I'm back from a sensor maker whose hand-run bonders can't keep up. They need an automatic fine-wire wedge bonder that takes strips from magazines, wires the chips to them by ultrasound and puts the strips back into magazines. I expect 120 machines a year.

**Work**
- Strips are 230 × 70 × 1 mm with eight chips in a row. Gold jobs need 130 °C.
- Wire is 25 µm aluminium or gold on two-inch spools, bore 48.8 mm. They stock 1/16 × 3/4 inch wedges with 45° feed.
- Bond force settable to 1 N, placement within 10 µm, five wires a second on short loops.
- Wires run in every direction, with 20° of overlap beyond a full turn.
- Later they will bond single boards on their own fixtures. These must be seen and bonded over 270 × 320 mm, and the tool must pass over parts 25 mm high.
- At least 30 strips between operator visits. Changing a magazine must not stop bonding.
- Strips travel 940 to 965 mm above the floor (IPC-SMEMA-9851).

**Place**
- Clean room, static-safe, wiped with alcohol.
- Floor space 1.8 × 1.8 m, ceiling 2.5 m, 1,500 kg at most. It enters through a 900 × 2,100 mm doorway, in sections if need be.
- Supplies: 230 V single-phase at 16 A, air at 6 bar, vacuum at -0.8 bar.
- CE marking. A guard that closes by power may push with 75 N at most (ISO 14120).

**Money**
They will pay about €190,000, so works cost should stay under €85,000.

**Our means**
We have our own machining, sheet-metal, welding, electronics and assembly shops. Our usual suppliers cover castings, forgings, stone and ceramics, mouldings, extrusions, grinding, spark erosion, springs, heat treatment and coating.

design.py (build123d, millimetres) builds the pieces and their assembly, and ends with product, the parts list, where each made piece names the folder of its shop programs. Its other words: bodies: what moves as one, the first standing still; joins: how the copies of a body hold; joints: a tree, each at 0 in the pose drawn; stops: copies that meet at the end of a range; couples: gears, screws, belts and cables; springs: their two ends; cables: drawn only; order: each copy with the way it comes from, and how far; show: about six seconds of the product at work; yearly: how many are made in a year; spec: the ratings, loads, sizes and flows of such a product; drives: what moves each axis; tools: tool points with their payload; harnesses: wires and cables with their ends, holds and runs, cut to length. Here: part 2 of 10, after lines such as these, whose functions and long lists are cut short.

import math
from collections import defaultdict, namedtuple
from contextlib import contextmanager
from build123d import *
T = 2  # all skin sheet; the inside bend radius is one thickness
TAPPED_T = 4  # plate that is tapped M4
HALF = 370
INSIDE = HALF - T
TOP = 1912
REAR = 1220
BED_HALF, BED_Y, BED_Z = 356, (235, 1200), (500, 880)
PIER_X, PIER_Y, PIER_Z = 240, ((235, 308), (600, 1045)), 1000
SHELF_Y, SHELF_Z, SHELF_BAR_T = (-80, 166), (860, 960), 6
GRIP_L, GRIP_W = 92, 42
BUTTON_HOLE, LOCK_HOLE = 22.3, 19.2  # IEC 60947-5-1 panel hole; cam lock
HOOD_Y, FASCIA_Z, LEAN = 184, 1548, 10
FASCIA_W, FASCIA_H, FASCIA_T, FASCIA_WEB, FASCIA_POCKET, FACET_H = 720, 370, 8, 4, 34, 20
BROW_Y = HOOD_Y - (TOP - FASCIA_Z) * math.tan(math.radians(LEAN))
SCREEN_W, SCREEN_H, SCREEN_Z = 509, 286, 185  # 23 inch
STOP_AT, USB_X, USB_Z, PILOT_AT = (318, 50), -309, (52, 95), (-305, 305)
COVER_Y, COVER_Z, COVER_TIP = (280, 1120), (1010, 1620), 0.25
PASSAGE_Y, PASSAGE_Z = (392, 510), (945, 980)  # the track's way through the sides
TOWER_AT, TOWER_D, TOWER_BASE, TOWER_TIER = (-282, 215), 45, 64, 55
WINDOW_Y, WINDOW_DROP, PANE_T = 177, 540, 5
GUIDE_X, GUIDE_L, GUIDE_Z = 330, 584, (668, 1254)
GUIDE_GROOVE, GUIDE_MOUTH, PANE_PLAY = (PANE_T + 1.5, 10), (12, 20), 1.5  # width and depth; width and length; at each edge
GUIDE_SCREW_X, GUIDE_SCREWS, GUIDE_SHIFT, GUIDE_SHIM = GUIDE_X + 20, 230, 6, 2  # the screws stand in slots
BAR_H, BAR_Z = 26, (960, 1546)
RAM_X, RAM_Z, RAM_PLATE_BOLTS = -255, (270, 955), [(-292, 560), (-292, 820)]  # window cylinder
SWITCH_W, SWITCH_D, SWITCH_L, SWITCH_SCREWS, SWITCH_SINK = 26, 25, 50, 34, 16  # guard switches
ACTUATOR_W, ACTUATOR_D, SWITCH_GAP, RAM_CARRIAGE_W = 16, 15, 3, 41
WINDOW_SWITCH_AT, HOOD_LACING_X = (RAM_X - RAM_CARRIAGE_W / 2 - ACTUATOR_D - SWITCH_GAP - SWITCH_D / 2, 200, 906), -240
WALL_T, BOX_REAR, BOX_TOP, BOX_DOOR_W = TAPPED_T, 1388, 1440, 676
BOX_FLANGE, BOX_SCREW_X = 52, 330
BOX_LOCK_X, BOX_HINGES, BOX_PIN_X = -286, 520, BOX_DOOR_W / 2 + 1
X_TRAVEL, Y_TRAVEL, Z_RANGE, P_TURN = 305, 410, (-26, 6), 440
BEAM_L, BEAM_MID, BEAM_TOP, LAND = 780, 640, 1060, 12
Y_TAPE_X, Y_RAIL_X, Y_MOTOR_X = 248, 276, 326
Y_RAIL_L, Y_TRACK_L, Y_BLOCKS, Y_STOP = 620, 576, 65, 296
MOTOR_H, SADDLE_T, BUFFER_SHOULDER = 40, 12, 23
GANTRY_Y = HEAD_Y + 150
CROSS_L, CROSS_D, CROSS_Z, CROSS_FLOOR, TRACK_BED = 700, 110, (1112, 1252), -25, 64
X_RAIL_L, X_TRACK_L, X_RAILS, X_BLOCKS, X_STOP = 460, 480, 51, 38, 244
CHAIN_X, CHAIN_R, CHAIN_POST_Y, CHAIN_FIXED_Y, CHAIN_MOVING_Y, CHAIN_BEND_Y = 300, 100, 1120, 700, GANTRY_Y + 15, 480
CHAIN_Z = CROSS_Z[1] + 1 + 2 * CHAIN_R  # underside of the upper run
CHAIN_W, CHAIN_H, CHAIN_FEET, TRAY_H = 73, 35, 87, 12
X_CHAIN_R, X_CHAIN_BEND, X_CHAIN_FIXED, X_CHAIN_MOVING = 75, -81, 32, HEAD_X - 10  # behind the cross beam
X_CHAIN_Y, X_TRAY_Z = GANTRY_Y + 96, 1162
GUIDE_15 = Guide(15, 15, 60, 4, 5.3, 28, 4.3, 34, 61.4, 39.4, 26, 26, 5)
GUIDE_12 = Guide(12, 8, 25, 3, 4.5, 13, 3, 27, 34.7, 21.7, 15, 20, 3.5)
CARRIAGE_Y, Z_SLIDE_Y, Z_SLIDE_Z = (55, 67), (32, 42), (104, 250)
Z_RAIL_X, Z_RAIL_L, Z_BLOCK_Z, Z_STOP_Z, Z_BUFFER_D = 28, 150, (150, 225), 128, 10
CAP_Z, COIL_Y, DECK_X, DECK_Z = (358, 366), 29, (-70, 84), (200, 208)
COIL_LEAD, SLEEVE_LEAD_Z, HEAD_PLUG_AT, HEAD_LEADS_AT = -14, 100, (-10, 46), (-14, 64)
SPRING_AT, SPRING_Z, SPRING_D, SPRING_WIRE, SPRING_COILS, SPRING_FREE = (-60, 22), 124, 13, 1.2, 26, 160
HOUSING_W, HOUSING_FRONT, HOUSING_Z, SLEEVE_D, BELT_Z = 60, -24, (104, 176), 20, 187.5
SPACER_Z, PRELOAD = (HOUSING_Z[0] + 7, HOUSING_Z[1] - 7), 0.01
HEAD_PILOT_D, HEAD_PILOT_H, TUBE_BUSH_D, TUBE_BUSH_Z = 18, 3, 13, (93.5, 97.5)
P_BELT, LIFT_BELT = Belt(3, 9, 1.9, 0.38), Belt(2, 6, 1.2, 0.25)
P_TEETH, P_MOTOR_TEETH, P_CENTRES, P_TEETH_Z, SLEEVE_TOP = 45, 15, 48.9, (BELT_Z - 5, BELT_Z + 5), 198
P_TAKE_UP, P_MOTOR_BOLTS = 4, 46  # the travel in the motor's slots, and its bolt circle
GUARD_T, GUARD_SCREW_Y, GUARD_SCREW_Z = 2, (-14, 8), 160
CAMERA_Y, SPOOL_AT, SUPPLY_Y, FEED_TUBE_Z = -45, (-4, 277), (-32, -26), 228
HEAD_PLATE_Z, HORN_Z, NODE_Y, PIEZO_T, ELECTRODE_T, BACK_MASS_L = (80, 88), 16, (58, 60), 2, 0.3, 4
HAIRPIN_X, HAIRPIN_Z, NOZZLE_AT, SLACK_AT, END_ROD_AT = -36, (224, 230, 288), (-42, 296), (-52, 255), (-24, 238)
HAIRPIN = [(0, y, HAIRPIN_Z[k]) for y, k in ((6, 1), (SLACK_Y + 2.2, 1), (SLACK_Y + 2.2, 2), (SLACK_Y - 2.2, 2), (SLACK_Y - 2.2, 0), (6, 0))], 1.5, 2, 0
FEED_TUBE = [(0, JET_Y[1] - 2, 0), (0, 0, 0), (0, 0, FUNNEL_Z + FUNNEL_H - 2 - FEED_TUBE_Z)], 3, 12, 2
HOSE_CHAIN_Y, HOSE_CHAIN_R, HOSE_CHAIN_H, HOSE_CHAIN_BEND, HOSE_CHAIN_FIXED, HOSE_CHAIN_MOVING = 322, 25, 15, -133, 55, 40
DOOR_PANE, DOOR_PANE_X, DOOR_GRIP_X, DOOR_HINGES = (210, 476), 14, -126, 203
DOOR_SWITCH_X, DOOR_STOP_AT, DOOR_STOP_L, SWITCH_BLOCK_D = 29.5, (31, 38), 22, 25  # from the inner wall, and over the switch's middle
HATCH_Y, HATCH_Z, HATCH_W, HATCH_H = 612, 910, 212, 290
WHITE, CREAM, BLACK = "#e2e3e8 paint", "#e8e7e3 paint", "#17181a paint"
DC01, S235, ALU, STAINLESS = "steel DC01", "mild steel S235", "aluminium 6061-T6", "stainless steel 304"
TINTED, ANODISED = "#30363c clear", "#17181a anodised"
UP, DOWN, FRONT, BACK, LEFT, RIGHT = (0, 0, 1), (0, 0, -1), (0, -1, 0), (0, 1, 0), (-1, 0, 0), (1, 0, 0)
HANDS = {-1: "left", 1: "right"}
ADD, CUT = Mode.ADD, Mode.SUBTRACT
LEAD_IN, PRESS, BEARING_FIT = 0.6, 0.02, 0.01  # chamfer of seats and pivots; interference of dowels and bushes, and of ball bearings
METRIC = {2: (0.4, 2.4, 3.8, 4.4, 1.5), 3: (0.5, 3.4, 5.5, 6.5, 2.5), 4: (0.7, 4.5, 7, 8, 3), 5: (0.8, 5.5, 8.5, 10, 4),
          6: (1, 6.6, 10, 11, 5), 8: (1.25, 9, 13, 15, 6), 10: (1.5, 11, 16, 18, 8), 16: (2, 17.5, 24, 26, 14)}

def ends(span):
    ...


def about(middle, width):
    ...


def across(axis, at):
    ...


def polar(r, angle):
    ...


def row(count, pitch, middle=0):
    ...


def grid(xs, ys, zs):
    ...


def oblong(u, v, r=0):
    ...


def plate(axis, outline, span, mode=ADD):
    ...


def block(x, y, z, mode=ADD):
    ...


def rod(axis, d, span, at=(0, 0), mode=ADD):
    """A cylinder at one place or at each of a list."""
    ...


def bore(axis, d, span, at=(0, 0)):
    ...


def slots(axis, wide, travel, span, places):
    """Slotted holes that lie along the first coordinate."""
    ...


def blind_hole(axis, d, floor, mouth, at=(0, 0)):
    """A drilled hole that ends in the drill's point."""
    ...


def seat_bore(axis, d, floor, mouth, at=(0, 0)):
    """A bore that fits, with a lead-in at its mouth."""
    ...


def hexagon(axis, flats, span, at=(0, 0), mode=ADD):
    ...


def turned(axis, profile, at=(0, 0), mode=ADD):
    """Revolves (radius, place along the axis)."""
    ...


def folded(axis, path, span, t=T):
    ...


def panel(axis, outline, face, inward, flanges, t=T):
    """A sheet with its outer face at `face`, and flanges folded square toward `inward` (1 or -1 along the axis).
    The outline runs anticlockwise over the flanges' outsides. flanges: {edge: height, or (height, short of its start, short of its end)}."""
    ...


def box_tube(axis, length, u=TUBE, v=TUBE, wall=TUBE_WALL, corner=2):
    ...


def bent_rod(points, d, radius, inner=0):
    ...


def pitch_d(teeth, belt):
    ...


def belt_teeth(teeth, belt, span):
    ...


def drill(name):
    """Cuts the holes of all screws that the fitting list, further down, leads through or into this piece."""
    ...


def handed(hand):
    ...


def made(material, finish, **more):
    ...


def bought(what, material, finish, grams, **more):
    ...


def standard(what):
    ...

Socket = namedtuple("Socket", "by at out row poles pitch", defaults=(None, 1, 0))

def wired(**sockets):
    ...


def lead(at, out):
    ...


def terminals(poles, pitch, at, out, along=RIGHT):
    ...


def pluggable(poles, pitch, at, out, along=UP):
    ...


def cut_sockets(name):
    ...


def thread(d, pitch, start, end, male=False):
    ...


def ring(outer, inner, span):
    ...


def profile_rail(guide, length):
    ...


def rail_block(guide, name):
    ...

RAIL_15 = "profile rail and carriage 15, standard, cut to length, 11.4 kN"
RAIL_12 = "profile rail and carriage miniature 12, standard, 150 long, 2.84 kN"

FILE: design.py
@made(STAINLESS, "stainless steel")
def make_fixture_clasp():
    with BuildPart() as clasp:
        plate("Y", oblong(18, (3, 46), 4), (-3, 0))
        drill("Fixture clasp")
    return clasp.part


# ---------------------------------------------------------------- panel fittings; z points out of the panel, y up
BARREL = [thread(22, 1.5, (0, 0, -1), (0, 0, -16), True)]


def bezel(high=10):
    turned("Z", [(0, -16), (11, -16), (11, 0), (14.75, 0), (14.75, high - 2), (13, high), (0, high)])


def legend_holder(top):
    plate("Z", oblong(30, (0, top), 2), (0, 2))


@bought("contact block for 22 mm operators, with ring nut, 2 contacts and lamp holder, push-in terminals, 24 V 3 A", "PA6", "grey plastic", 32, threads=[thread(22, 1.5, (0, 0, 0), (0, 0, -6))])
@wired(lead=terminals(6, 4.8, (0, 0, -45), DOWN))
def make_contact_block():
    with BuildPart() as contacts:
        rod("Z", 29, (-15, 0))
        plate("Z", oblong(29.5, 29.5, 2), (-21, -15))
        block(29.5, 38, (-45, -21))
        bore("Z", 22, (-15, 0))
        cut_sockets("Contact block")
    return contacts.part


STOP_BUTTON = "emergency stop button 22 mm, 40 mm head, twist release"


@bought(STOP_BUTTON, "PA6", "black plastic", 14, threads=BARREL)
def make_stop_body():
    with BuildPart() as body:
        bezel(11)
    return body.part


@bought(STOP_BUTTON, "PA6", "#e0323a plastic", 14)
def make_stop_head():
    with BuildPart() as head:
        turned("Z", [(0, 11), (9, 11), (9, 18), (20, 18, 1.5), (20, 36, 9), (0, 36)])
    return head.part


@bought("emergency stop legend plate 34 x 62, yellow", "ABS", "#e8b020 plastic", 2)
def make_stop_legend():
    with BuildPart() as legend:
        plate("Z", oblong(34, (-18, 40), 2), (0, 1))
        bore("Z", BUTTON_HOLE, (0, 1))
    return legend.part


@bought("emergency stop legend disc 46, yellow", "ABS", "#e8b020 plastic", 2)
def make_stop_disc():
    return ring(46, BUTTON_HOLE, (0, 1))


PUSH_BUTTON = "push button operator 22 mm, momentary, lit 24 V"


@bought(PUSH_BUTTON, "PA6", "dark grey plastic", 12, threads=BARREL)
def make_button_body():
    with BuildPart() as body:
        bezel()
    return body.part


@bought(PUSH_BUTTON, "PC", "#18a070 plastic", 2.5)
def make_green_button():
    with BuildPart() as button:
        turned("Z", [(0, 10), (11.25, 10), (11.25, 12.5, 1), (0, 12.5)])
    return button.part


@bought(PUSH_BUTTON, "PC", "#d02a3a plastic", 2.5)
def make_red_button():
    return make_green_button()


KEY_SWITCH = "key switch operator 22 mm, 2 positions, with legend holder"


@bought(KEY_SWITCH, "zinc", "#55565a plastic", 45, threads=BARREL)
def make_key_switch():
    with BuildPart() as body:
        bezel()
        legend_holder(36)
    return body.part


@bought(KEY_SWITCH, "brass", "nickel", 15)
def make_key():
    with BuildPart() as key:
        rod("Z", 19, (10, 16))
        plate("X", [(-4, 16), (4, 16), (4, 21), (11, 24, 2), (11, 40, 6), (-11, 40, 6), (-11, 24, 2), (-4, 21)], 2.4)
    return key.part


POWER_BUTTON = "double push button operator 22 mm, on and off, lit 24 V, with legend holder"


@bought(POWER_BUTTON, "PA6", "#77787c plastic", 20, threads=BARREL)
def make_power_switch():
    with BuildPart() as body:
        bezel()
        legend_holder(48)
        plate("Z", oblong(30, 56, 14), (0, 10))
    return body.part


@bought(POWER_BUTTON, "PC", "white plastic", 4)
def make_power_keys():
    with BuildPart() as keys:
        plate("Z", oblong(23, 48, 11), (10, 13))
        for y in (-8, 8):
            block(24, about(y, 1), (12, 13), CUT)
    return keys.part


ISOLATOR = "main isolator 2-pole 25 A 230 V, lockable, red on yellow, centre fixing 22 mm"


@bought(ISOLATOR, "PA6", "#e8b020 plastic", 45, threads=BARREL)
def make_isolator_plate():
    with BuildPart() as front:
        plate("Z", oblong(74, 74, 5), (0, 7))
        rod("Z", 22, (-16, 0))
        bore("Z", 10.1, (-16, 7))
    return front.part


@bought(ISOLATOR, "PA6", "#c4242a plastic", 30)
def make_isolator_knob():
    with BuildPart() as knob:
        turned("Z", [(0, -14), (5, -14), (5, 7.1), (32, 7.1), (30, 22, 3), (0, 22)])
        plate("X", [(-36, 12), (30, 12), (28, 38, 5), (-34, 38, 5)], 13)
    return knob.part


@bought(ISOLATOR, "PA6-GF30 V0", "grey plastic", 120, threads=[thread(22, 1.5, (0, 0, 0), (0, 0, -6))])
@wired(lead=terminals(4, 10, (0, 0, -62), DOWN))
def make_isolator_contacts():
    with BuildPart() as contacts:
        rod("Z", 32, (-15, 0))
        plate("Z", oblong(48, 58, 3), (-62, -15))
        bore("Z", 22, (-15, 0))
        cut_sockets("Isolator contacts")
    return contacts.part


WRIST_SOCKET = "wrist strap socket 4 mm, M8 bush"


@bought(WRIST_SOCKET, "brass", "black plastic", 6, threads=[thread(8, 0.75, (0, 0, -1), (0, 0, -14), True)])
@wired(lead=Socket("solder", (0, 0, -14), DOWN))
def make_wrist_socket():
    with BuildPart() as socket:
        turned("Z", [(0, -14), (4, -14), (4, 0), (8, 0), (8, 4, 1), (2, 4), (2, -12), (0, -12)])
    return socket.part


@bought(WRIST_SOCKET, "brass", "nickel", 1.4, threads=[thread(8, 0.75, (0, 0, 0), (0, 0, -3))])
def make_wrist_nut():
    with BuildPart() as nut:
        hexagon("Z", 11, (-3, 0))
        bore("Z", 8, (-3, 0))
    return nut.part


@bought("flush pull 92 x 42, snap-in", "ABS", "black plastic", 18)
def make_flush_pull():
    with BuildPart() as pull:
        plate("Z", oblong(GRIP_L, GRIP_W, 5), (0, 3))
        plate("Z", oblong(GRIP_L - 6.2, GRIP_W - 6.2, 2), (-14, 0))
        for hand in HANDS:
            edge = hand * (GRIP_L / 2 - 3.1)
            plate("Y", [(edge, -T), (edge + hand * 0.7, -T), (edge, -8)], 14)  # barb
        plate("Z", oblong(GRIP_L - 9, GRIP_W - 9, 1), (-12.5, 0), CUT)
        plate("Z", oblong(GRIP_L - 18, GRIP_W - 16, 3), (0, 3), CUT)
    return pull.part


CAM_LOCK = "quarter-turn lock 19 x 16, cranked cam 62"


@bought(CAM_LOCK, "zinc", "black paint", 30, threads=[thread(19, 1, (0, 0, -1), (0, 0, -14), True)])
def make_lock_housing():
    with BuildPart() as housing:
        turned("Z", [(6.05, -14), (9.5, -14), (9.5, 0), (15, 0), (13, 4), (8.05, 4), (8.05, 0), (6.05, 0)])
    return housing.part


@bought(CAM_LOCK, "zinc", "dark grey paint", 14)
def make_lock_plug():
    with BuildPart() as plug:
        turned("Z", [(0, -14.1), (6, -14.1), (6, 0.05), (8, 0.05), (8, 4), (0, 4)])
        block(2, 10, (1, 4), CUT)
    return plug.part


@bought(CAM_LOCK, "steel", "zinc steel", 6, threads=[thread(19, 1, (0, 0, -T), (0, 0, -T - 4))])
def make_lock_nut():
    with BuildPart() as nut:
        hexagon("Z", 24, (-T - 4, -T))
        bore("Z", 19, (-T - 4, -T))
    return nut.part


@bought(CAM_LOCK, "steel", "zinc steel", 22)
def make_lock_cam():
    with BuildPart() as cam:
        folded("X", [(-9, -16.1), (18, -16.1), (30, -4.05), (62, -4.05)], 18)
        for hand in HANDS:
            plate("Y", [(hand * 9, -3.65), (hand * 9, -2.05), (hand * 3, -2.05)], (34, 62), CUT)  # ramps that draw the door in
    return cam.part


HINGE = "surface hinge 48 x 38, 180 degrees, with friction; its fixed leaf is plain, or holds a two-channel safety switch"
HINGE_PIN, HINGE_SCREWS = 5, (10, -12)  # over the panel; beside the pin


def hinge_leaf(name):
    plate("Z", oblong((1, 19), 48, 3), (0, HINGE_PIN))
    rod("Y", 9, 48, (0, HINGE_PIN))
    bore("Y", 9.4, 20.2, (0, HINGE_PIN))
    block(9.4, 20.2, (0, HINGE_PIN), CUT)
    rod("Y", 4, 48, (0, HINGE_PIN))
    drill(name)


@bought(HINGE, "zinc", "black paint", 24)
def make_hinge_wing():
    with BuildPart() as wing:
        plate("Z", oblong((-19, -1), 48, 3), (0, HINGE_PIN))
        for hand in HANDS:
            block(9.4, (hand * 10, hand * 24), (0, HINGE_PIN), CUT)
        rod("Y", 9, 20, (0, HINGE_PIN))
        bore("Y", 4.1, 20, (0, HINGE_PIN))
        drill("Hinge wing")
    return wing.part


@bought(HINGE, "zinc", "black paint", 28)
def make_hinge_leaf():
    with BuildPart() as leaf:
        hinge_leaf("Hinge leaf")
    return leaf.part


@bought(HINGE, "zinc", "black paint", 34)
@wired(lead=lead((HINGE_SCREWS[0], 0, -16), DOWN))
def make_switch_hinge_leaf():  # the switch opens at 4 degrees, and reaches through the wall
    with BuildPart() as leaf:
        hinge_leaf("Switch hinge leaf")
        rod("Z", 5.8, (-16, 0), (HINGE_SCREWS[0], 0))
    return leaf.part


def tapped_strip(name, length):
    with BuildPart() as strip:
        block(10, length, (-5, 0))
        drill(name)
    return strip.part


@made(S235, CREAM)
def make_hinge_strip():  # welded behind the sheet, it carries the hinges' threads
    return tapped_strip("Hinge strip", 2 * DOOR_HINGES + 50)


@made(S235, CREAM)
def make_hatch_strip():  # likewise for the hatch's hinges
    return tapped_strip("Hatch strip", HATCH_H - 40)


@made(S235, CREAM)
def make_floor_strip():  # likewise for the distribution box
    return tapped_strip("Floor strip", 140)


@made(S235, WHITE)
def make_box_hinge_strip():
    return tapped_strip("Box hinge strip", 2 * BOX_HINGES + 50)


@bought("coded safety door switch, 24 V, 2 channels, sure to 8 mm, 50 x 25 x 26", "PBT-GF30", "#c8a820 plastic", 60)
@wired(lead=lead((0, -SWITCH_D / 2, 0), FRONT))
def make_door_switch():  # it senses toward +y
    with BuildPart() as switch:
        plate("Z", oblong(SWITCH_W, SWITCH_D, 2), SWITCH_L)
        drill("Door switch")
    return switch.part


@bought("coded actuator for safety door switch, 50 x 16 x 15, with one-way plugs for its screws", "PBT-GF30", "#c8a820 plastic", 25)
def make_door_actuator():
    with BuildPart() as actuator:
        plate("Y", oblong(ACTUATOR_W, SWITCH_L, 2), (0, ACTUATOR_D))
        drill("Door actuator")
    return actuator.part


@made(S235, CREAM)
def make_actuator_pad():  # tapped, behind the door's skin
    with BuildPart() as pad:
        block(ACTUATOR_W, (0, TAPPED_T), SWITCH_L)
        drill("Actuator pad")
    return pad.part


@made(ALU, "aluminium")
def make_switch_spacer():  # sets the window's switch opposite its actuator
    with BuildPart() as spacer:
        block(SWITCH_D, (WINDOW_SWITCH_AT[1] + SWITCH_W / 2, BED_Y[0] - 8), SWITCH_L)
        drill("Switch spacer")
    return spacer.part


@made(ALU, "aluminium")
def make_switch_block():  # carries a handler door's switch, and over it the door's stop
    seat, (x, z) = DOOR_SWITCH_X - SWITCH_W / 2, DOOR_STOP_AT
    with BuildPart() as holder:
        plate("Y", [(0, -68), (12, -68), (12, -34, 5), (seat, -26), (seat, z - 9, 3.5), (x + 9, z - 9, 3), (x + 9, z + 9, 3), (5, z + 9, 3), (5, 9, 3.5), (0, 9)], SWITCH_BLOCK_D)
        bore("X", 4, (5, seat), (0, SWITCH_SCREWS / 2))  # tapped through
        drill("Switch block")
    return holder.part


@bought("magnetic door stop 16 x 22 with rubber buffer, stud M5 x 8, holds 25 N", "steel and rubber", "black rubber", 24, threads=[thread(5, 0.8, (0, 0, 0), (0, 0, -8), True)])
def make_door_stop():  # stops and holds the door with the actuator 3 short of the switch
    with BuildPart() as stop:
        turned("Z", [(0, -8), (2.5, -8), (2.5, 0), (8, 0), (8, DOOR_STOP_L, 1), (0, DOOR_STOP_L)])
    return stop.part


# ---------------------------------------------------------------- hood, window and fascia
def hood_side(hand):
    with BuildPart() as side:
        outline = [(HOOD_Y, SHELF_Z[1]), (REAR, SHELF_Z[1]), (REAR, TOP, 2 * T), (BROW_Y, TOP, 2 * T), (HOOD_Y, FASCIA_Z)]
        panel("X", outline, HALF, -1, {1: (BOX_FLANGE, 0, TOP - BOX_TOP + 4), 3: (30, 24, 1.5), 4: (30, 1.5, 0)})
        block((HALF - 30, FASCIA_W / 2), about(HOOD_Y, 10), about(FASCIA_Z, 9), CUT)  # the two flanges meet in the blank
        slots("Y", METRIC[4][1], GUIDE_SHIFT, (HOOD_Y, HOOD_Y + T), [(GUIDE_SCREW_X, z) for z in row(3, GUIDE_SCREWS, GUIDE_Z[1])])
        plate("X", oblong(COVER_Y, COVER_Z, 2), (INSIDE, HALF), CUT)
        plate("X", oblong(PASSAGE_Y, PASSAGE_Z, 4), (INSIDE, HALF), CUT)
        handed(hand)
        drill(f"Hood side {HANDS[hand]}")
    return side.part


@made(DC01, WHITE)
def make_hood_side_left():
    return hood_side(-1)


@made(DC01, WHITE)
def make_hood_side_right():
    return hood_side(1)


@made(DC01, WHITE)
def make_hood_roof():
    back, down = polar(20, LEAN - 90)
    with BuildPart() as roof:
        folded("X", [(REAR, BOX_TOP), (REAR, TOP), (BROW_Y, TOP), (BROW_Y + back, TOP + down)], 2 * INSIDE)
        bore("Z", 12, (TOP - T, TOP), TOWER_AT)
        drill("Hood roof")
    return roof.part


@made(DC01, WHITE)
def make_side_cover():
    with BuildPart() as cover:
        plate("X", oblong((COVER_Y[0] + 1, COVER_Y[1] - 1), (COVER_Z[0] + 1, COVER_Z[1] - 1), 2), T)
        drill("Side cover")
    return cover.part


@made(DC01, WHITE)
def make_cover_hook():  # hooks the cover's lower edge over its strip, where the handler leaves no room for a key
    with BuildPart() as hook:
        folded("Y", [(-TAPPED_T - 0.4, 10), (-TAPPED_T - 0.4, 26), (0, 38), (0, 60)], 640)
    return hook.part


@made(DC01, WHITE)
def make_lap_tab():  # spot welded behind an edge, for the screw of the next panel
    with BuildPart() as tab:
        plate("X", oblong(30, 48, 3), TAPPED_T)
        drill("Lap tab")
    return tab.part


@made(DC01, WHITE)
def make_cover_strip():  # behind the side cover's upper and lower edge
    with BuildPart() as strip:
        plate("X", oblong(COVER_Y[1] - COVER_Y[0] - 20, 44, 3), TAPPED_T)
        drill("Cover strip")
    return strip.part


@made(ALU, ANODISED)
def make_fascia():
    with BuildPart() as fascia:
        plate("Y", oblong(FASCIA_W, (0, FASCIA_H), 2), (-FASCIA_T, 0))
        plate("X", [(-FASCIA_T, FASCIA_H - FACET_H), (FACET_H * math.tan(math.radians(LEAN)) - FASCIA_T, FASCIA_H), (-FASCIA_T, FASCIA_H)], FASCIA_W, CUT)  # the top band stands upright
        plate("Y", oblong(SCREEN_W + 1, about(SCREEN_Z, SCREEN_H + 1), 3), (-FASCIA_T, 0), CUT)
        plate("Y", oblong(about(291, 12), (32, 150), 4), (-FASCIA_T, 5 - FASCIA_T), CUT)  # recess for a touch pen
        bore("Y", BUTTON_HOLE, (-FASCIA_T, 0), [STOP_AT] + [(USB_X, z) for z in USB_Z])
        bore("Y", FASCIA_POCKET, (FASCIA_WEB - FASCIA_T, 0), [STOP_AT] + [(USB_X, z) for z in USB_Z])  # IEC 60947-5-1 operators clamp 6 at most
        drill("Fascia")
    return fascia.part


MONITOR = "open-frame touch monitor 23 inch, 24 V 30 W"
MONITOR_LUGS = [(-245, 310, DOWN), (-245, 130, DOWN)] + [(x, 50, RIGHT) for x in row(4, 125, 10)]  # for cable ties; x, z, the cable's way


@bought(MONITOR, "steel", "zinc steel", 4300)
@wired(power=pluggable(2, 5.08, (-160, 35, 240), LEFT), video=Socket("HDMI", (-160, 35, 215), LEFT, UP), touch=Socket("USB-B", (-160, 35, 190), LEFT, UP))
def make_monitor():
    with BuildPart() as monitor:
        block(536, (0, 26), about(SCREEN_Z, 314))
        block(320, (26, 44), about(SCREEN_Z, 200))
        block(568, (0, 2), about(SCREEN_Z, 260))  # ears
        with Locations(*[Plane((x, 26, z), way, BACK) for x, z, way in MONITOR_LUGS]):
            Box(14, 4, 2)
            Box(8, 14, 3, align=(Align.CENTER, Align.CENTER, Align.MAX), mode=CUT)
        cut_sockets("Monitor")
        drill("Monitor")
    return monitor.part


@bought(MONITOR, "glass", "#dfe6ee plastic", 1200)
def make_screen():
    with BuildPart() as screen:
        plate("Y", oblong(SCREEN_W, about(SCREEN_Z, SCREEN_H), 3), (1 - FASCIA_T, 0))
    return screen.part


USB_SOCKET = "USB-A panel socket 22 mm"


@bought(USB_SOCKET, "PA6", "black plastic", 14, threads=BARREL)
@wired(usb=Socket("USB-A", (0, 0, -30), DOWN, RIGHT))
def make_usb_socket():
    with BuildPart() as socket:
        turned("Z", [(0, -30), (9, -30), (9, -16), (11, -16), (11, 0), (13, 0), (12.5, 1.5), (0, 1.5)])
        for span in ((-8, 1.5), (-30, -21)):
            block(13, 5.6, span, CUT)
    return socket.part


@bought(USB_SOCKET, "PA6", "black plastic", 3, threads=[thread(22, 1.5, (0, 0, 0), (0, 0, -5))])
def make_usb_nut():
    return ring(28, 22, (-5, 0))


@bought("panel LED green 24 V, M5 bush", "PC", "#40e050 plastic", 1, threads=[thread(5, 0.8, (0, 0, 0), (0, 0, -14), True)])
@wired(lead=lead((0, 0, -14), DOWN))
def make_pilot_lamp():
    with BuildPart() as lamp:
        turned("Z", [(0, -14), (2.5, -14), (2.5, 0), (3.2, 0), (2.5, 1.2), (0, 1.2)])
    return lamp.part


TOWER = "signal tower 45 mm, red, amber and green LED with buzzer, 24 V 5 W"


@bought(TOWER, "PC", "#24262c plastic", 70)
@wired(lead=Socket("spring", (0, 0, 20), DOWN))
def make_tower_base():
    with BuildPart() as base:
        turned("Z", [(5, 0), (TOWER_D / 2, 0), (TOWER_D / 2, 9), (14, 12), (14, 26), (TOWER_D / 2, 36, 3), (TOWER_D / 2, TOWER_BASE), (0, TOWER_BASE), (0, 20), (5, 20)])
        drill("Tower base")
    return base.part


def tower_tier(high=TOWER_TIER):
    with BuildPart() as tier:
        rod("Z", TOWER_D, (0, high))
        chamfer(tier.edges().filter_by(GeomType.CIRCLE), 1.2)
    return tier.part


@bought(TOWER, "PC", "#18b868 plastic", 50)
def make_tower_green():
    return tower_tier()


@bought(TOWER, "PC", "#f08828 plastic", 50)
def make_tower_amber():
    return tower_tier()


@bought(TOWER, "PC", "#ee3444 plastic", 50)
def make_tower_red():
    return tower_tier()


@bought(TOWER, "PC", "#24262c plastic", 60)
def make_tower_buzzer():
    return tower_tier(TOWER_BASE)


def guide_mouth(end):
    """The groove's flare at the upper (1) or lower (-1) end."""
    (narrow, _), (wide, long) = GUIDE_GROOVE, GUIDE_MOUTH
    return [(end * y / 2, end * (GUIDE_L / 2 - back)) for y, back in ((-narrow, long), (narrow, long), (wide, 0), (-wide, 0))]


@made(ALU, ANODISED)
def make_window_guide():  # its mouths catch a pane that comes 3.5 out of line
    wide, deep = GUIDE_GROOVE
    with BuildPart() as guide:
        block((0, 30), 14, GUIDE_L)
        block((0, deep), wide, GUIDE_L, CUT)
        for end in HANDS:
            plate("X", guide_mouth(end), (0, deep), CUT)
        drill("Window guide")
    return guide.part


@made("aluminium 5052-H32", "aluminium")
def make_guide_shim():  # picked from 0.5 to 4 thick, it brings the lower guide in line with the hood's
    with BuildPart() as shim:
        plate("Y", oblong(18, 2 * GUIDE_SCREWS + 20, 2), (0, GUIDE_SHIM))
        drill("Guide shim")
    return shim.part


@made(DC01, WHITE)
def make_guide_angle():
    with BuildPart() as angle:
        folded("Z", [(-30, 0), (0, 0), (0, 25)], GUIDE_L - 4)
        slots("Y", METRIC[4][1], GUIDE_SHIFT, (0, T), [(GUIDE_SCREW_X - INSIDE, z) for z in row(3, GUIDE_SCREWS)])
    return angle.part


@made("PC ESD", TINTED)
def make_window_pane():
    x, z = GUIDE_X + GUIDE_GROOVE[1] - PANE_PLAY, (BAR_Z[1] - BAR_Z[0]) / 2 - 14
    half = [(x - 4, -z, 3), (x, GUIDE_MOUTH[1] - z), (x, z, 3)]  # its lower corners taper into the lower guides
    with BuildPart() as pane:
        plate("Y", half + [(-u, *rest) for u, *rest in half[::-1]], PANE_T)
    return pane.part


def window_bar():
    block(2 * (GUIDE_X - PANE_PLAY) - 1, 14, (0, BAR_H))
    block(2 * GUIDE_X, PANE_T + 0.2, (14, BAR_H), CUT)


@made(ALU, ANODISED)
def make_window_top_bar():
    with BuildPart() as bar:
        window_bar()
    return bar.part


@made(ALU, ANODISED)
def make_window_foot_bar():
    with BuildPart() as bar:
        window_bar()
        drill("Window foot bar")
    return bar.part


@made(STAINLESS, "stainless steel")
def make_window_tongue():
    with BuildPart() as tongue:
        plate("Y", [(-14, -85, 3), (14, -85, 3), (14, -30), (36, -10), (36, 8, 3), (-36, 8, 3), (-36, -10), (-14, -30)], (0, 4))
        drill("Window tongue")
    return tongue.part


@made(ALU, "aluminium")
def make_cylinder_plate():
    with BuildPart() as base:
        plate("Y", oblong((RAM_X - 70, RAM_X + 20), RAM_Z, 4), (BED_Y[0] - 8, BED_Y[0]))
        drill("Cylinder plate")
    return base.part


WINDOW_CYLINDER = "rodless air cylinder 16 x 540, 1.5 to 8 bar, with spring-applied holding brake, released by 3 to 8 bar through the end cap"


@bought(WINDOW_CYLINDER, "aluminium", "aluminium", 900)
def make_window_cylinder():
    with BuildPart() as barrel:
        plate("Z", oblong(27, (-27, 0), 2), RAM_Z)
        drill("Window cylinder")
    return barrel.part


@bought(WINDOW_CYLINDER, "aluminium", "dark grey paint", 160)
def make_window_carriage():
    with BuildPart() as carriage:
        block(RAM_CARRIAGE_W, (-39, -19), (RAM_Z[1] - 84, RAM_Z[1] - 14))
        block(27.2, (-27.1, 0), RAM_Z, CUT)
        drill("Window carriage")
    return carriage.part


# ---------------------------------------------------------------- gantry
@made(S235, "nickel")
def make_y_beam():
    with BuildPart() as beam:
        block((PIER_X, BED_HALF), BEAM_L, (PIER_Z - BEAM_TOP, 0))
        block((PIER_X, Y_RAIL_X + 14), Y_RAIL_L + 20, (0, LAND))
        block((Y_RAIL_X + GUIDE_15.wide / 2, Y_RAIL_X + 14), Y_RAIL_L + 20, (LAND, LAND + 3))  # the rail's shoulder
        drill("Y beam")
    return beam.part


@bought(RAIL_15, "bearing steel", "ground steel", 900)
def make_y_rail():
    return profile_rail(GUIDE_15, Y_RAIL_L)


@bought(RAIL_15, "bearing steel", "ground steel", 670)
def make_x_rail():
    return profile_rail(GUIDE_15, X_RAIL_L)


LINEAR_MOTOR = "linear motor 120 N, peak 240 N, 3 A, coil 143 x 53, track to length"


def track_holes(length):
    return grid(row(math.ceil(length / 132), 132), ends(42), 4.5)


def magnet_track(length):
    with BuildPart() as track:
        block(length, 50, (0, 4.5))
        bore("Z", 4.5, (0, 4.5), track_holes(length))
        with Locations((0, 0, 6.35)), GridLocations(12, 1, length // 12, 1):
            Box(9, 32, 3.7)  # magnets
    return track.part


@bought(LINEAR_MOTOR, "steel and NdFeB magnet", "nickel", 1464)
def make_y_magnet_track():
    return magnet_track(Y_TRACK_L)


@bought(LINEAR_MOTOR, "steel and NdFeB magnet", "nickel", 1220)
def make_x_magnet_track():
    return magnet_track(X_TRACK_L)


@bought(LINEAR_MOTOR, "steel, copper and epoxy", "black", 900)
@wired(top=lead((78, 18, MOTOR_H), UP), side=lead((79, 26, 33), BACK))
def make_motor_coil():
    with BuildPart() as coil:
        block(143, 53, (8.7, MOTOR_H))
        chamfer(coil.edges().filter_by(Axis.Z), 2)
        block((68, 84), (10, 26), (26, MOTOR_H))  # the lead's outlet
        drill("Motor coil")
    return coil.part


@made(ALU, ANODISED)
def make_buffer_block():  # the coil's lead outlet passes over its shoulders, however far the buffer is squeezed
    with BuildPart() as stop:
        block((0, 20), 48, (0, BUFFER_SHOULDER))
        block((0, 20), 17, (BUFFER_SHOULDER, 34))
        drill("Buffer block")
    return stop.part


@bought("rubber buffer 16 x 18, stud M5 x 8", "rubber NR", "black rubber", 9, threads=[thread(5, 0.8, (0, 0, 0), (8, 0, 0), True)])
def make_buffer():
    with BuildPart() as buffer:
        turned("X", [(0, -18), (7, -18, 2), (8, 0), (2.5, 0), (2.5, 8), (0, 8)])
    return buffer.part


def scale_tape(length):
    with BuildPart() as tape:
        block(length, 6, (0, 0.3))
    return tape.part


@bought("self-adhesive encoder tape scale, 20 micron pitch, 460 long", "steel", "gold", 7)
def make_y_scale():
    return scale_tape(Y_TRAVEL + 50)


@bought("self-adhesive encoder tape scale, 20 micron pitch, 355 long", "steel", "gold", 5)
def make_x_scale():
    return scale_tape(X_TRAVEL + 50)


@bought("self-adhesive encoder tape scale, 20 micron pitch, 70 long", "steel", "gold", 1)
def make_z_scale():
    return scale_tape(70)


@bought("optical encoder read head 44 x 16 x 27, 0.1 micron, 5 V", "zinc", "black paint", 45)
@wired(lead=lead((22, 0, 16), RIGHT))
def make_read_head():
    with BuildPart() as head:
        plate("Z", oblong(44, 16, 2), (1, 28))
        drill("Read head")
    return head.part


@made(ALU, ANODISED)
def make_saddle():
    with BuildPart() as saddle:
        plate("Z", oblong((PIER_X - 2, BED_HALF - 2), 200, 5), (0, SADDLE_T))
        drill("Saddle")
    return saddle.part


CROSS_POCKETS = [oblong(about(x, 130), CROSS_Z[1] - CROSS_Z[0] - 22, 16) for x in row(5, 138)]  # between ribs


@made(ALU, "#7c7f84 anodised")
def make_cross_beam():
    with BuildPart() as beam:
        block(CROSS_L, CROSS_D, CROSS_Z[1] - CROSS_Z[0])
        block(CROSS_L, (-CROSS_D / 2, LAND - CROSS_D / 2), TRACK_BED, CUT)  # bed of the magnet track
        for pocket in CROSS_POCKETS:
            plate("Y", pocket, (CROSS_FLOOR, CROSS_D / 2), CUT)
        drill("Cross beam")
    return beam.part

def drag_chain(name, wide, high, wall, radius, pitch, lower, upper):
    """The bend's centre is the origin; both runs lead toward +x.
    Its moving end hangs in a bracket on the carrier."""
    def loop(half, span, mode):
        with BuildSketch(across("Y", -span / 2)) as band:
            Circle(radius + half)
            Circle(radius - half, mode=CUT)
            Rectangle(2 * radius, 4 * radius, align=(Align.MIN, Align.CENTER), mode=CUT)
            for z, long in ((-radius, lower), (radius, upper)):
                with Locations((long / 2, z)):
                    Rectangle(long, 2 * half)
        extrude(band.sketch, span, dir=BACK, mode=mode)
    links = round(math.pi * radius / pitch)
    gaps = [Rot(0, -180 * (k + 0.5) / links, 0) * Pos(0, 0, radius) for k in range(links)]
    gaps += [Pos(x, 0, z) for z, long in ((-radius, lower), (radius, upper)) for x in range(pitch // 2, int(long) - 40, pitch)]
    with BuildPart() as chain:
        loop(high / 2, wide, ADD)
        loop(0.36 * high, wide - 2 * wall, CUT)
        with Locations(*gaps):
            Box(0.55 * pitch, wide - 2 * wall, high + 6, mode=CUT)  # between the links' cross bars
        for z, long in ((-radius, lower), (radius, upper)):
            block((long - 30, long), wide - 2 * wall, (z, z + high), CUT)  # open end brackets
        drill(name)
    return chain.part


@bought("drag chain 25 x 57 inside, R 100, 13 links, travel 410", "pa6 glass filled", "black plastic", 680)
def make_y_chain():  # 47 of the moving run stay straight at the end of the travel
    return drag_chain("Y chain", CHAIN_W, CHAIN_H, 8, CHAIN_R, 46, CHAIN_MOVING_Y - CHAIN_BEND_Y, CHAIN_FIXED_Y - CHAIN_BEND_Y)


@bought("drag chain 25 x 57 inside, R 75, 10 links, travel 305", "pa6 glass filled", "black plastic", 530)
def make_x_chain():  # 44 of the moving run stay straight at the end of the travel
    return drag_chain("X chain", CHAIN_W, CHAIN_H, 8, X_CHAIN_R, 46, X_CHAIN_FIXED - X_CHAIN_BEND, X_CHAIN_MOVING - X_CHAIN_BEND)


def chain_shoe(long, wide, high):
    """Stands on the carrier and takes the last link between its cheeks. Their two studs, which snap into the link's eyes, are left out"""
    block(long, wide + 3.6, (0, high))
    block(long, wide + 0.6, (0.8, high), CUT)


@bought("moving end bracket for drag chain 25 x 57, steel", "steel", "zinc steel", 45)
def make_chain_bracket():
    with BuildPart() as bracket:
        plate("Z", oblong(28, CHAIN_FEET + 11, 3), (0, 1.5))
        chain_shoe(28, CHAIN_W, CHAIN_H - 7)
        drill("Chain bracket")
    return bracket.part


@bought("moving end bracket for drag chain 10 x 10, steel, with two studs M3 x 6", "steel", "zinc steel", 9, threads=[thread(3, 0.5, (x, 0, 0), (x, 0, -6), True) for x in ends(10)])
def make_small_chain_bracket():
    with BuildPart() as bracket:
        chain_shoe(18, 16, HOSE_CHAIN_H - 3)
        rod("Z", 3, (-6, 0), [(x, 0) for x in ends(10)])
    return bracket.part


@made(DC01, BLACK)
def make_chain_tray():  # the X chain rolls on it
    back = GANTRY_Y + CROSS_D / 2
    with BuildPart() as tray:
        folded("X", [(2 * X_CHAIN_Y - back + T, X_TRAY_Z - TRAY_H), (2 * X_CHAIN_Y - back + T, X_TRAY_Z), (back, X_TRAY_Z), (back, CROSS_Z[0])], 2 * PIER_X - 10)
        drill("Chain tray")
    return tray.part


@made(DC01, WHITE)
def make_arm_tray():  # cables are tied on it
    with BuildPart() as tray:
        folded("Y", [(34, 0), (34, TRAY_H), (-34, TRAY_H), (-34, 0)], (CHAIN_FIXED_Y + 5, CHAIN_POST_Y))
        drill("Arm tray")
    return tray.part


@made(S235, WHITE)
def make_chain_foot():
    with BuildPart() as foot:
        plate("Z", oblong(100, 110, 6), (0, 10))
        drill("Chain foot")
    return foot.part


@made(S235, WHITE)
def make_chain_post():
    with BuildPart() as post:
        box_tube("Z", (0, CHAIN_Z - 50 - BED_Z[1]), 60, 40, 3)
        bore("Y", 6, (0, 20), (0, 40))  # vent for welding
    return post.part


@made(S235, WHITE)
def make_chain_arm():
    with BuildPart() as arm:
        box_tube("Y", (CHAIN_FIXED_Y - 40 - CHAIN_POST_Y, 30), 80, 40, TAPPED_T, 1.5)  # hot finished
        drill("Chain arm")
    return arm.part


# ---------------------------------------------------------------- X carriage, Z and P axes, in the head frame
@made(ALU, ANODISED)
def make_x_carriage():
    half = [(72, Z_SLIDE_Z[0], 4), (72, 270, 6), (32, 298, 8), (32, CAP_Z[0])]
    with BuildPart() as carriage:
        plate("Y", half + [(-x, *rest) for x, *rest in half[::-1]], CARRIAGE_Y)
        bore("Y", 6 - PRESS, CARRIAGE_Y, (0, Z_STOP_Z))
        drill("X carriage")
    return carriage.part


@made(ALU, ANODISED)
def make_carriage_cap():  # carries the Z motor and the X chain's end
    with BuildPart() as cap:
        plate("Z", [(-32, 4, 4), (32, 4, 4), (32, 70), (18, 84, 8), (18, 166, 20), (110, 166, 6), (110, 200, 20), (20, 297, 20),
                    (-42, 297, 6), (-42, 192, 12), (-18, 166, 20), (-18, 84, 8), (-32, 70)], CAP_Z)
        drill("Carriage cap")
    return cap.part


@made(ALU, ANODISED)
def make_reader_bracket():
    with BuildPart() as bracket:
        block(44, (CARRIAGE_Y[1], 112), (290, 298))
        drill("Reader bracket")
    return bracket.part


@made("ABS", "black plastic")
def make_head_cover():
    top = CAP_Z[1]
    with BuildPart() as cover:
        plate("Y", [(-47, 302), (47, 302), (47, 345, 20), (38, top + 3, 8), (-38, top + 3, 8), (-47, 345, 20)], (0, 72))
        plate("Y", [(-44, 302), (44, 302), (44, 344.5, 17), (36, top, 5), (-36, top, 5), (-44, 344.5, 17)], (2.5, 72), CUT)
        drill("Head cover")
    return cover.part


@bought(RAIL_12, "bearing steel", "ground steel", 98)
def make_z_rail():
    return profile_rail(GUIDE_12, Z_RAIL_L)


@bought(RAIL_12, "bearing steel", "ground steel", 34)
def make_z_block():
    return rail_block(GUIDE_12, "Z block")


@made(ALU, ANODISED)
def make_z_slide():
    with BuildPart() as slide:
        block(96, Z_SLIDE_Y, Z_SLIDE_Z)
        block((43, 48), (Z_SLIDE_Y[1], 52), Z_SLIDE_Z)  # rib for the scale
        with BuildSketch(across("Y", Z_SLIDE_Y[1])), Locations((0, Z_STOP_Z - sum(Z_RANGE) / 2)):
            SlotCenterToCenter(Z_RANGE[1] - Z_RANGE[0] - 0.5, Z_BUFFER_D + 0.5, rotation=90)  # its ends meet the stop pin's buffer
        extrude(amount=Z_SLIDE_Y[1] - Z_SLIDE_Y[0], mode=CUT)
        drill("Z slide")
    return slide.part


P_MOTOR_SCREWS = [(P_CENTRES + u, v) for u, v in (polar(P_MOTOR_BOLTS / 2, angle) for angle in (-45, 135))]


@made(ALU, ANODISED)
@wired(**{name: Socket("Micro-Fit 2x6", (-22, 21, DECK_Z[1] + 5), out, BACK) for name, out in (("supply", RIGHT), ("sleeve", LEFT))})  # the sleeve lead's upper plug pair lies on it
def make_motor_deck():
    with BuildPart() as deck:
        plate("Z", oblong(DECK_X, (SUPPLY_Y[0], Z_SLIDE_Y[0]), 3), DECK_Z)
        slots("Z", 30.2, P_TAKE_UP, DECK_Z, [(P_CENTRES, 0)])  # the motor slides by its pilot to tension the belt
        slots("Z", METRIC[4][1], P_TAKE_UP, DECK_Z, P_MOTOR_SCREWS)
        bore("Z", 14, DECK_Z)  # wire and sleeve lead
        block(8.5, (SUPPLY_Y[0], 0), DECK_Z, CUT)  # open to the front, and relieved below: the belt passes over the lead and the sleeve's end
        plate("Z", oblong(42, (SUPPLY_Y[0] - 8, 21), 7), (DECK_Z[0], DECK_Z[0] + 3), CUT)
        bore("Z", 9, DECK_Z, SPRING_AT)
        drill("Motor deck")
    return deck.part


@made("aluminium 5052-H32", ANODISED)
def make_cable_bracket():  # the loops that follow the Z axis end on it
    with BuildPart() as bracket:
        plate("X", oblong((-28, 36), (DECK_Z[0], 303), 4), (DECK_X[1], DECK_X[1] + 3))
        drill("Cable bracket")
    return bracket.part


@made(ALU, ANODISED)
def make_coil_foot():
    with BuildPart() as foot:
        plate("Z", oblong(54, (COIL_Y - 21, COIL_Y + 17), 4), (Z_SLIDE_Z[1], Z_SLIDE_Z[1] + 8))
        bore("Z", 8, (Z_SLIDE_Z[1], Z_SLIDE_Z[1] + 8), (0, COIL_Y + COIL_LEAD))
        block(8, (COIL_Y - 21, COIL_Y + COIL_LEAD), (Z_SLIDE_Z[1], Z_SLIDE_Z[1] + 8), CUT)  # the coil's lead slips in from the front
        drill("Coil foot")
    return foot.part


VOICE_COIL = "voice coil motor 50 x 90, stroke 34, 40 N, peak 120 N, 48 V"


@bought(VOICE_COIL, "steel and NdFeB magnet", "nickel", 900)
def make_z_motor():
    with BuildPart() as case:
        turned("Z", [(0, 0), (25, 0), (25, -90), (20.5, -90), (20.5, -27), (16, -27), (16, -86), (0, -86)])
        drill("Z motor")
    return case.part


@bought(VOICE_COIL, "copper and epoxy", "copper", 170)
@wired(lead=lead((0, COIL_LEAD, 0), DOWN))
def make_z_coil():
    with BuildPart() as coil:
        turned("Z", [(0, 0), (20, 0), (20, 64), (16.5, 64), (16.5, 7), (0, 7)])
        drill("Z coil")
    return coil.part


@made(ALU, ANODISED)
def make_spring_seat():
    with BuildPart() as seat:
        block(about(SPRING_AT[0], 20), (12, CARRIAGE_Y[0]), (SPRING_Z - 18, SPRING_Z))
        blind_hole("Z", 8, SPRING_Z - 8.5, SPRING_Z, SPRING_AT)
        drill("Spring seat")
    return seat.part


@made("stainless steel 303", "stainless steel")
def make_spring_rod():  # its foot is set in the seat with retaining compound
    with BuildPart() as guide:
        rod("Z", 8, (0, 96))
        rod("Z", 7.95, (-8, 0))
        chamfer(guide.edges().group_by(Axis.Z)[0] + guide.edges().group_by(Axis.Z)[-1], 0.5)
    return guide.part


@made("spring steel", "steel")
def make_z_spring():  # with 38 to 53 N it lifts the 3.4 kg of slide and head when the power fails
    return ring(SPRING_D, SPRING_D - 2 * SPRING_WIRE, (0, DECK_Z[0] - SPRING_Z))


@made(ALU, ANODISED)
def make_sleeve_housing():
    with BuildPart() as housing:
        block(HOUSING_W, (HOUSING_FRONT, Z_SLIDE_Y[0]), HOUSING_Z)
        bore("Z", 29, HOUSING_Z)
        for shoulder, mouth in zip(SPACER_Z, HOUSING_Z):
            seat_bore("Z", 32 - PRESS, shoulder, mouth)  # a bearing 71804 from each end, which stays tight when the aluminium is warm
        drill("Sleeve housing")
    return housing.part


SPINDLE_BEARING = "angular contact ball bearing 71804 AC P4, 20 x 32 x 7, 25 degrees, sealed"


@bought(SPINDLE_BEARING, "bearing steel", "ground steel", 12)
def make_sleeve_bearing_outer():  # the two stand back to back
    return ring(32, 24.4, (0, 7))


@bought(SPINDLE_BEARING, "bearing steel", "ground steel", 6)
def make_sleeve_bearing_inner():
    return ring(23.8, SLEEVE_D, (0, 7))


@made("stainless steel 303", "stainless steel", threads=[thread(SLEEVE_D, 1, (0, 0, SLEEVE_TOP - 7), (0, 0, SLEEVE_TOP), True)])
def make_rotary_sleeve():  # only the lower bearing's seat is tight; the upper ring is pushed on, and the nut clamps it
    low, r, seat = HEAD_PLATE_Z[1], (SLEEVE_D - BEARING_FIT) / 2, (SLEEVE_D + BEARING_FIT) / 2
    pilot, nose = HEAD_PILOT_D / 2 - 0.01, low - HEAD_PILOT_H + 0.2  # it centres the bond head
    with BuildPart() as sleeve:
        turned("Z", [(6, nose), (pilot - 0.4, nose), (pilot, nose + 0.4), (pilot, low), (25, low), (25, low + 8), (11.5, low + 8), (11.5, HOUSING_Z[0]), (seat, HOUSING_Z[0]), (seat, SPACER_Z[0]), (r, SPACER_Z[0] + 0.5),
                     (r, SLEEVE_TOP - 0.5), (r - 0.5, SLEEVE_TOP), (6, SLEEVE_TOP)])
        seat_bore("Z", TUBE_BUSH_D, TUBE_BUSH_Z[1], nose)
        bore("X", 4.5, (-12, -4), (0, SLEEVE_LEAD_Z))  # the lead comes out above the head's joint
        drill("Rotary sleeve")
    return sleeve.part


@made("PEEK", "#b8a888 plastic")
def make_tube_bush():  # its cone finds the feed tube, and its bore holds it within 0.05 of the axis just over the funnel
    (low, high), r = TUBE_BUSH_Z, FEED_TUBE[1] / 2 + 0.05
    with BuildPart() as bush:
        turned("Z", [(r, low), (TUBE_BUSH_D / 2 + 0.03, low), (TUBE_BUSH_D / 2 + 0.03, high - 0.5), (TUBE_BUSH_D / 2 - 0.47, high), (r + 2.5, high), (r, high - 2.5)])
    return bush.part


@made("stainless steel 303", "stainless steel")
def make_bearing_spacer():  # ground 0.01 under the inner rings' distance, measured in the housing: the nut closes that, and preloads the pair with about 70 N
    return ring(23.5, SLEEVE_D + 0.2, (SPACER_Z[0], SPACER_Z[1] - PRELOAD))


@made(ALU, "aluminium")
def make_sleeve_pulley():
    with BuildPart() as pulley:
        rod("Z", 23.5, (HOUSING_Z[1], HOUSING_Z[1] + 1))
        rod("Z", 34, (HOUSING_Z[1] + 1, P_TEETH_Z[0]))
        belt_teeth(P_TEETH, P_BELT, P_TEETH_Z)
        bore("Z", SLEEVE_D, (HOUSING_Z[1], P_TEETH_Z[1]))
        drill("Sleeve pulley")
    return pulley.part


@bought("slotted lock nut M20 x 1, 30 x 5", "steel", "blackened steel", 14, threads=[thread(SLEEVE_D, 1, (0, 0, 0), (0, 0, 5))])
def make_sleeve_nut():  # preloads the bearings
    with BuildPart() as nut:
        rod("Z", 30, (0, 5))
        bore("Z", SLEEVE_D, (0, 5))
        with PolarLocations(15, 4):
            Box(4, 4, 12, mode=CUT)
    return nut.part


SERVO = "AC servo motor with 40 flange, shaft with two flats and multi-turn absolute encoder, 230 V 100 W, 0.32 N m at 3000 rpm"


@bought(SERVO, "aluminium and steel", "black paint", 460)
@wired(power=lead((28, -6, -45), DOWN), encoder=lead((28, 6, -45), DOWN))
def make_p_motor():
    with BuildPart() as motor:
        plate("Z", oblong(40, 40, 2), (-82, 0))
        with Locations((0, 0, -45)), GridLocations(40, 40, 2, 2):
            Box(16, 16, 80, mode=CUT)  # room for the screws
        rod("Z", 29.96, (0, 2.5))
        block((20, 33), 22, (-45, -20))  # the leads' outlet
        bore("Z", 8.1, (-20, 2.5))
        drill("P motor")
    return motor.part


@bought(SERVO, "steel C45", "steel", 18)
def make_p_motor_shaft():
    with BuildPart() as shaft:
        rod("Z", 8, (-19.9, 25))
        block(8, (3.5, 4), (7, 16), CUT)  # flats for the pulley's set screws
        block((3.5, 4), 8, (7, 16), CUT)
    return shaft.part


def belt_pulley(teeth, belt, name):
    """The belt's middle is z = 0, and the hub lies below."""
    half = (belt.wide + 1) / 2
    with BuildPart() as pulley:
        belt_teeth(teeth, belt, 2 * half)
        for span in ((-half - 8, -half), (half, half + 1)):
            rod("Z", round(pitch_d(teeth, belt) + 3.2), span)
        bore("Z", 8, (-half - 8, half + 1))
        drill(name)
    return pulley.part


@bought("timing pulley round-tooth 3 mm, 15 teeth, for 9 wide, bore 8, two set screws", "steel", "blackened steel", 21)
def make_p_motor_pulley():
    return belt_pulley(P_MOTOR_TEETH, P_BELT, "P motor pulley")


def toothed_belt(first, second, centres, size):
    """Round pulleys of so many teeth at the origin and at x = centres. The teeth in mesh are left out"""
    lean = math.degrees(math.acos((pitch_d(first, size) - pitch_d(second, size)) / 2 / centres))

    def spans(off):
        return [[Vector(x, 0) + Vector(*polar(pitch_d(teeth, size) / 2 + off, side * lean)) for x, teeth in ((0, first), (centres, second))] for side in (-1, 1)]
    with BuildPart() as belt:
        for off, mode in ((1.5 * size.cord, ADD), (-size.cord, CUT)):
            (a, b), (d, c) = spans(off)
            with BuildSketch():
                with BuildLine():
                    Line(a, b)
                    ThreePointArc(b, (centres + pitch_d(second, size) / 2 + off, 0), c)
                    Line(c, d)
                    ThreePointArc(d, (-pitch_d(first, size) / 2 - off, 0), a)
                make_face()
            extrude(amount=size.wide / 2, both=True, mode=mode)
        rod("Z", size.tooth - 0.1, size.wide, [tuple(a + (b - a).normalized() * s) for a, b in spans(-1.8 * size.cord) for s in range(3 * size.pitch + 1, int((b - a).length) - 2 * size.pitch, size.pitch)])
    return belt.part


@bought("timing belt round-tooth 3 mm, 9 wide, glass cord, endless, 192 long, 64 teeth", "rubber", "black rubber", 4.5, flexible=True)
def make_p_belt():  # it bears 180 N, and is pulled with 42, at the peak with 130
    return toothed_belt(P_TEETH, P_MOTOR_TEETH, P_CENTRES, P_BELT)


@made("ABS", "black plastic")
def make_belt_guard():  # keeps fingers off the belt, and its dust off the work
    left, right, front, back = -HOUSING_W / 2, 73, HOUSING_FRONT - 0.5, Z_SLIDE_Y[0] - 1
    low, high = HOUSING_Z[1], DECK_Z[0] - 0.5
    with BuildPart() as guard:
        plate("Y", [(left - GUARD_T, high), (left - GUARD_T, GUARD_SCREW_Z - 6), (left, GUARD_SCREW_Z - 6), (left, low - GUARD_T),
                    (right + GUARD_T, low - GUARD_T, 3), (right + GUARD_T, high)], (front - GUARD_T, back))
        plate("Y", [(left, high), (left, low - GUARD_T), (0.5 - left, low - GUARD_T), (0.5 - left, low), (right, low, 1), (right, high)], (front, back), CUT)
        plate("Z", [(right, back - 28), (right, back), (right - 25, back)], (low, high))  # closes the back beside the slide
        drill("Belt guard")
    return guard.part


@made(ALU, ANODISED)
def make_camera_bracket():
    with BuildPart() as bracket:
        block(36, (CAMERA_Y - 15, HOUSING_FRONT), (140, 160))
        bore("Z", 16, (140, 160), (0, CAMERA_Y))
        drill("Camera bracket")
    return bracket.part


CAMERA = "GigE camera 29 x 29 x 30 with telecentric lens, beam splitter and LED flash, 12 V 4 W"


@bought(CAMERA, "aluminium and glass", "black paint", 105)
@wired(data=Socket("RJ45", (14.5, -5, 12), RIGHT, BACK), power=Socket("M8 4", (14.5, 7, 24), RIGHT, BACK))
def make_camera():
    with BuildPart() as camera:
        plate("Z", oblong(29, 29, 2), (0, 30))
        turned("Z", [(0, 0), (14, 0), (14, -6), (7.98, -6), (7.98, -66), (6.5, -66), (6.5, -64), (0, -64)])  # the lens, in its C mount
        cut_sockets("Camera")
    return camera.part


# ---------------------------------------------------------------- wire supply
@made(ALU, ANODISED, threads=[thread(8, 1, *[(SLACK_AT[0], y, SLACK_AT[1]) for y in SUPPLY_Y])])
def make_supply_plate():
    with BuildPart() as support:
        plate("Y", [(-68, DECK_Z[1]), (24, DECK_Z[1]), (24, 310, 12), (-68, 310, 12)], SUPPLY_Y)
        bore("Y", 6, SUPPLY_Y, SPOOL_AT)
        bore("Y", 8, SUPPLY_Y, [SLACK_AT, NOZZLE_AT])
        bore("Y", 3 - PRESS, SUPPLY_Y, END_ROD_AT)
        bore("Y", 3.1, SUPPLY_Y, (0, FEED_TUBE_Z))
        bore("Y", 1.6, SUPPLY_Y, [(HAIRPIN_X, z) for z in HAIRPIN_Z])
        drill("Supply plate")
    return support.part


SPOOL_MOTOR = "geared stepper motor 22 x 22, 1:50, 12 V, 0.05 N m, shaft 4"


@bought(SPOOL_MOTOR, "steel", "zinc steel", 38)
@wired(lead=lead((-11, 16, 0), LEFT))
def make_spool_motor():
    with BuildPart() as motor:
        rod("Y", 22, (0, 22))
        bore("Y", 4.1, (0, 8))
        drill("Spool motor")
    return motor.part


@bought(SPOOL_MOTOR, "steel", "steel", 3)
def make_spool_shaft():
    with BuildPart() as shaft:
        rod("Y", 4, (-24, 7.9))
    return shaft.part


SPOOL_RINGS = (-8, -23)


@made(ALU, ANODISED)
def make_spool_hub():  # for the 48.8 bore of a two-inch spool
    with BuildPart() as hub:
        turned("Y", [(2, 0), (27, 0), (27, -2), (24.3, -2), (24.3, -27), (23.3, -28), (20, -28), (20, -5), (7, -5), (7, -22), (2, -22)])
        for y in SPOOL_RINGS:
            turned("Y", oblong((22.25, 25), about(y, 3.2)), mode=CUT)
        bore("Z", 3.4, (19, 25), (0, sum(SPOOL_RINGS) / 2))  # the set screw's way in
        drill("Spool hub")
    return hub.part


@standard("ORING 44x2.5")
def make_spool_ring():  # grips the spool
    with BuildPart() as cord:
        Torus(23.25, 1.25)
    return cord.part


@bought("two-inch spool of bonding wire, 25 micron", "aluminium", "#c8788c paint", 14)
def make_wire_spool():
    with BuildPart() as spool:
        turned("Y", [(24.4, -2), (28.5, -2), (28.5, -3), (25.2, -3), (25.2, -29), (28.5, -29), (28.5, -30), (24.4, -30)])
    return spool.part


@made(STAINLESS, "stainless steel")
def make_hairpin_guide():  # its legs keep the slack curve within 1.5 of the sensor's focus
    with BuildPart() as hairpin:
        bent_rod(*HAIRPIN)
    return hairpin.part
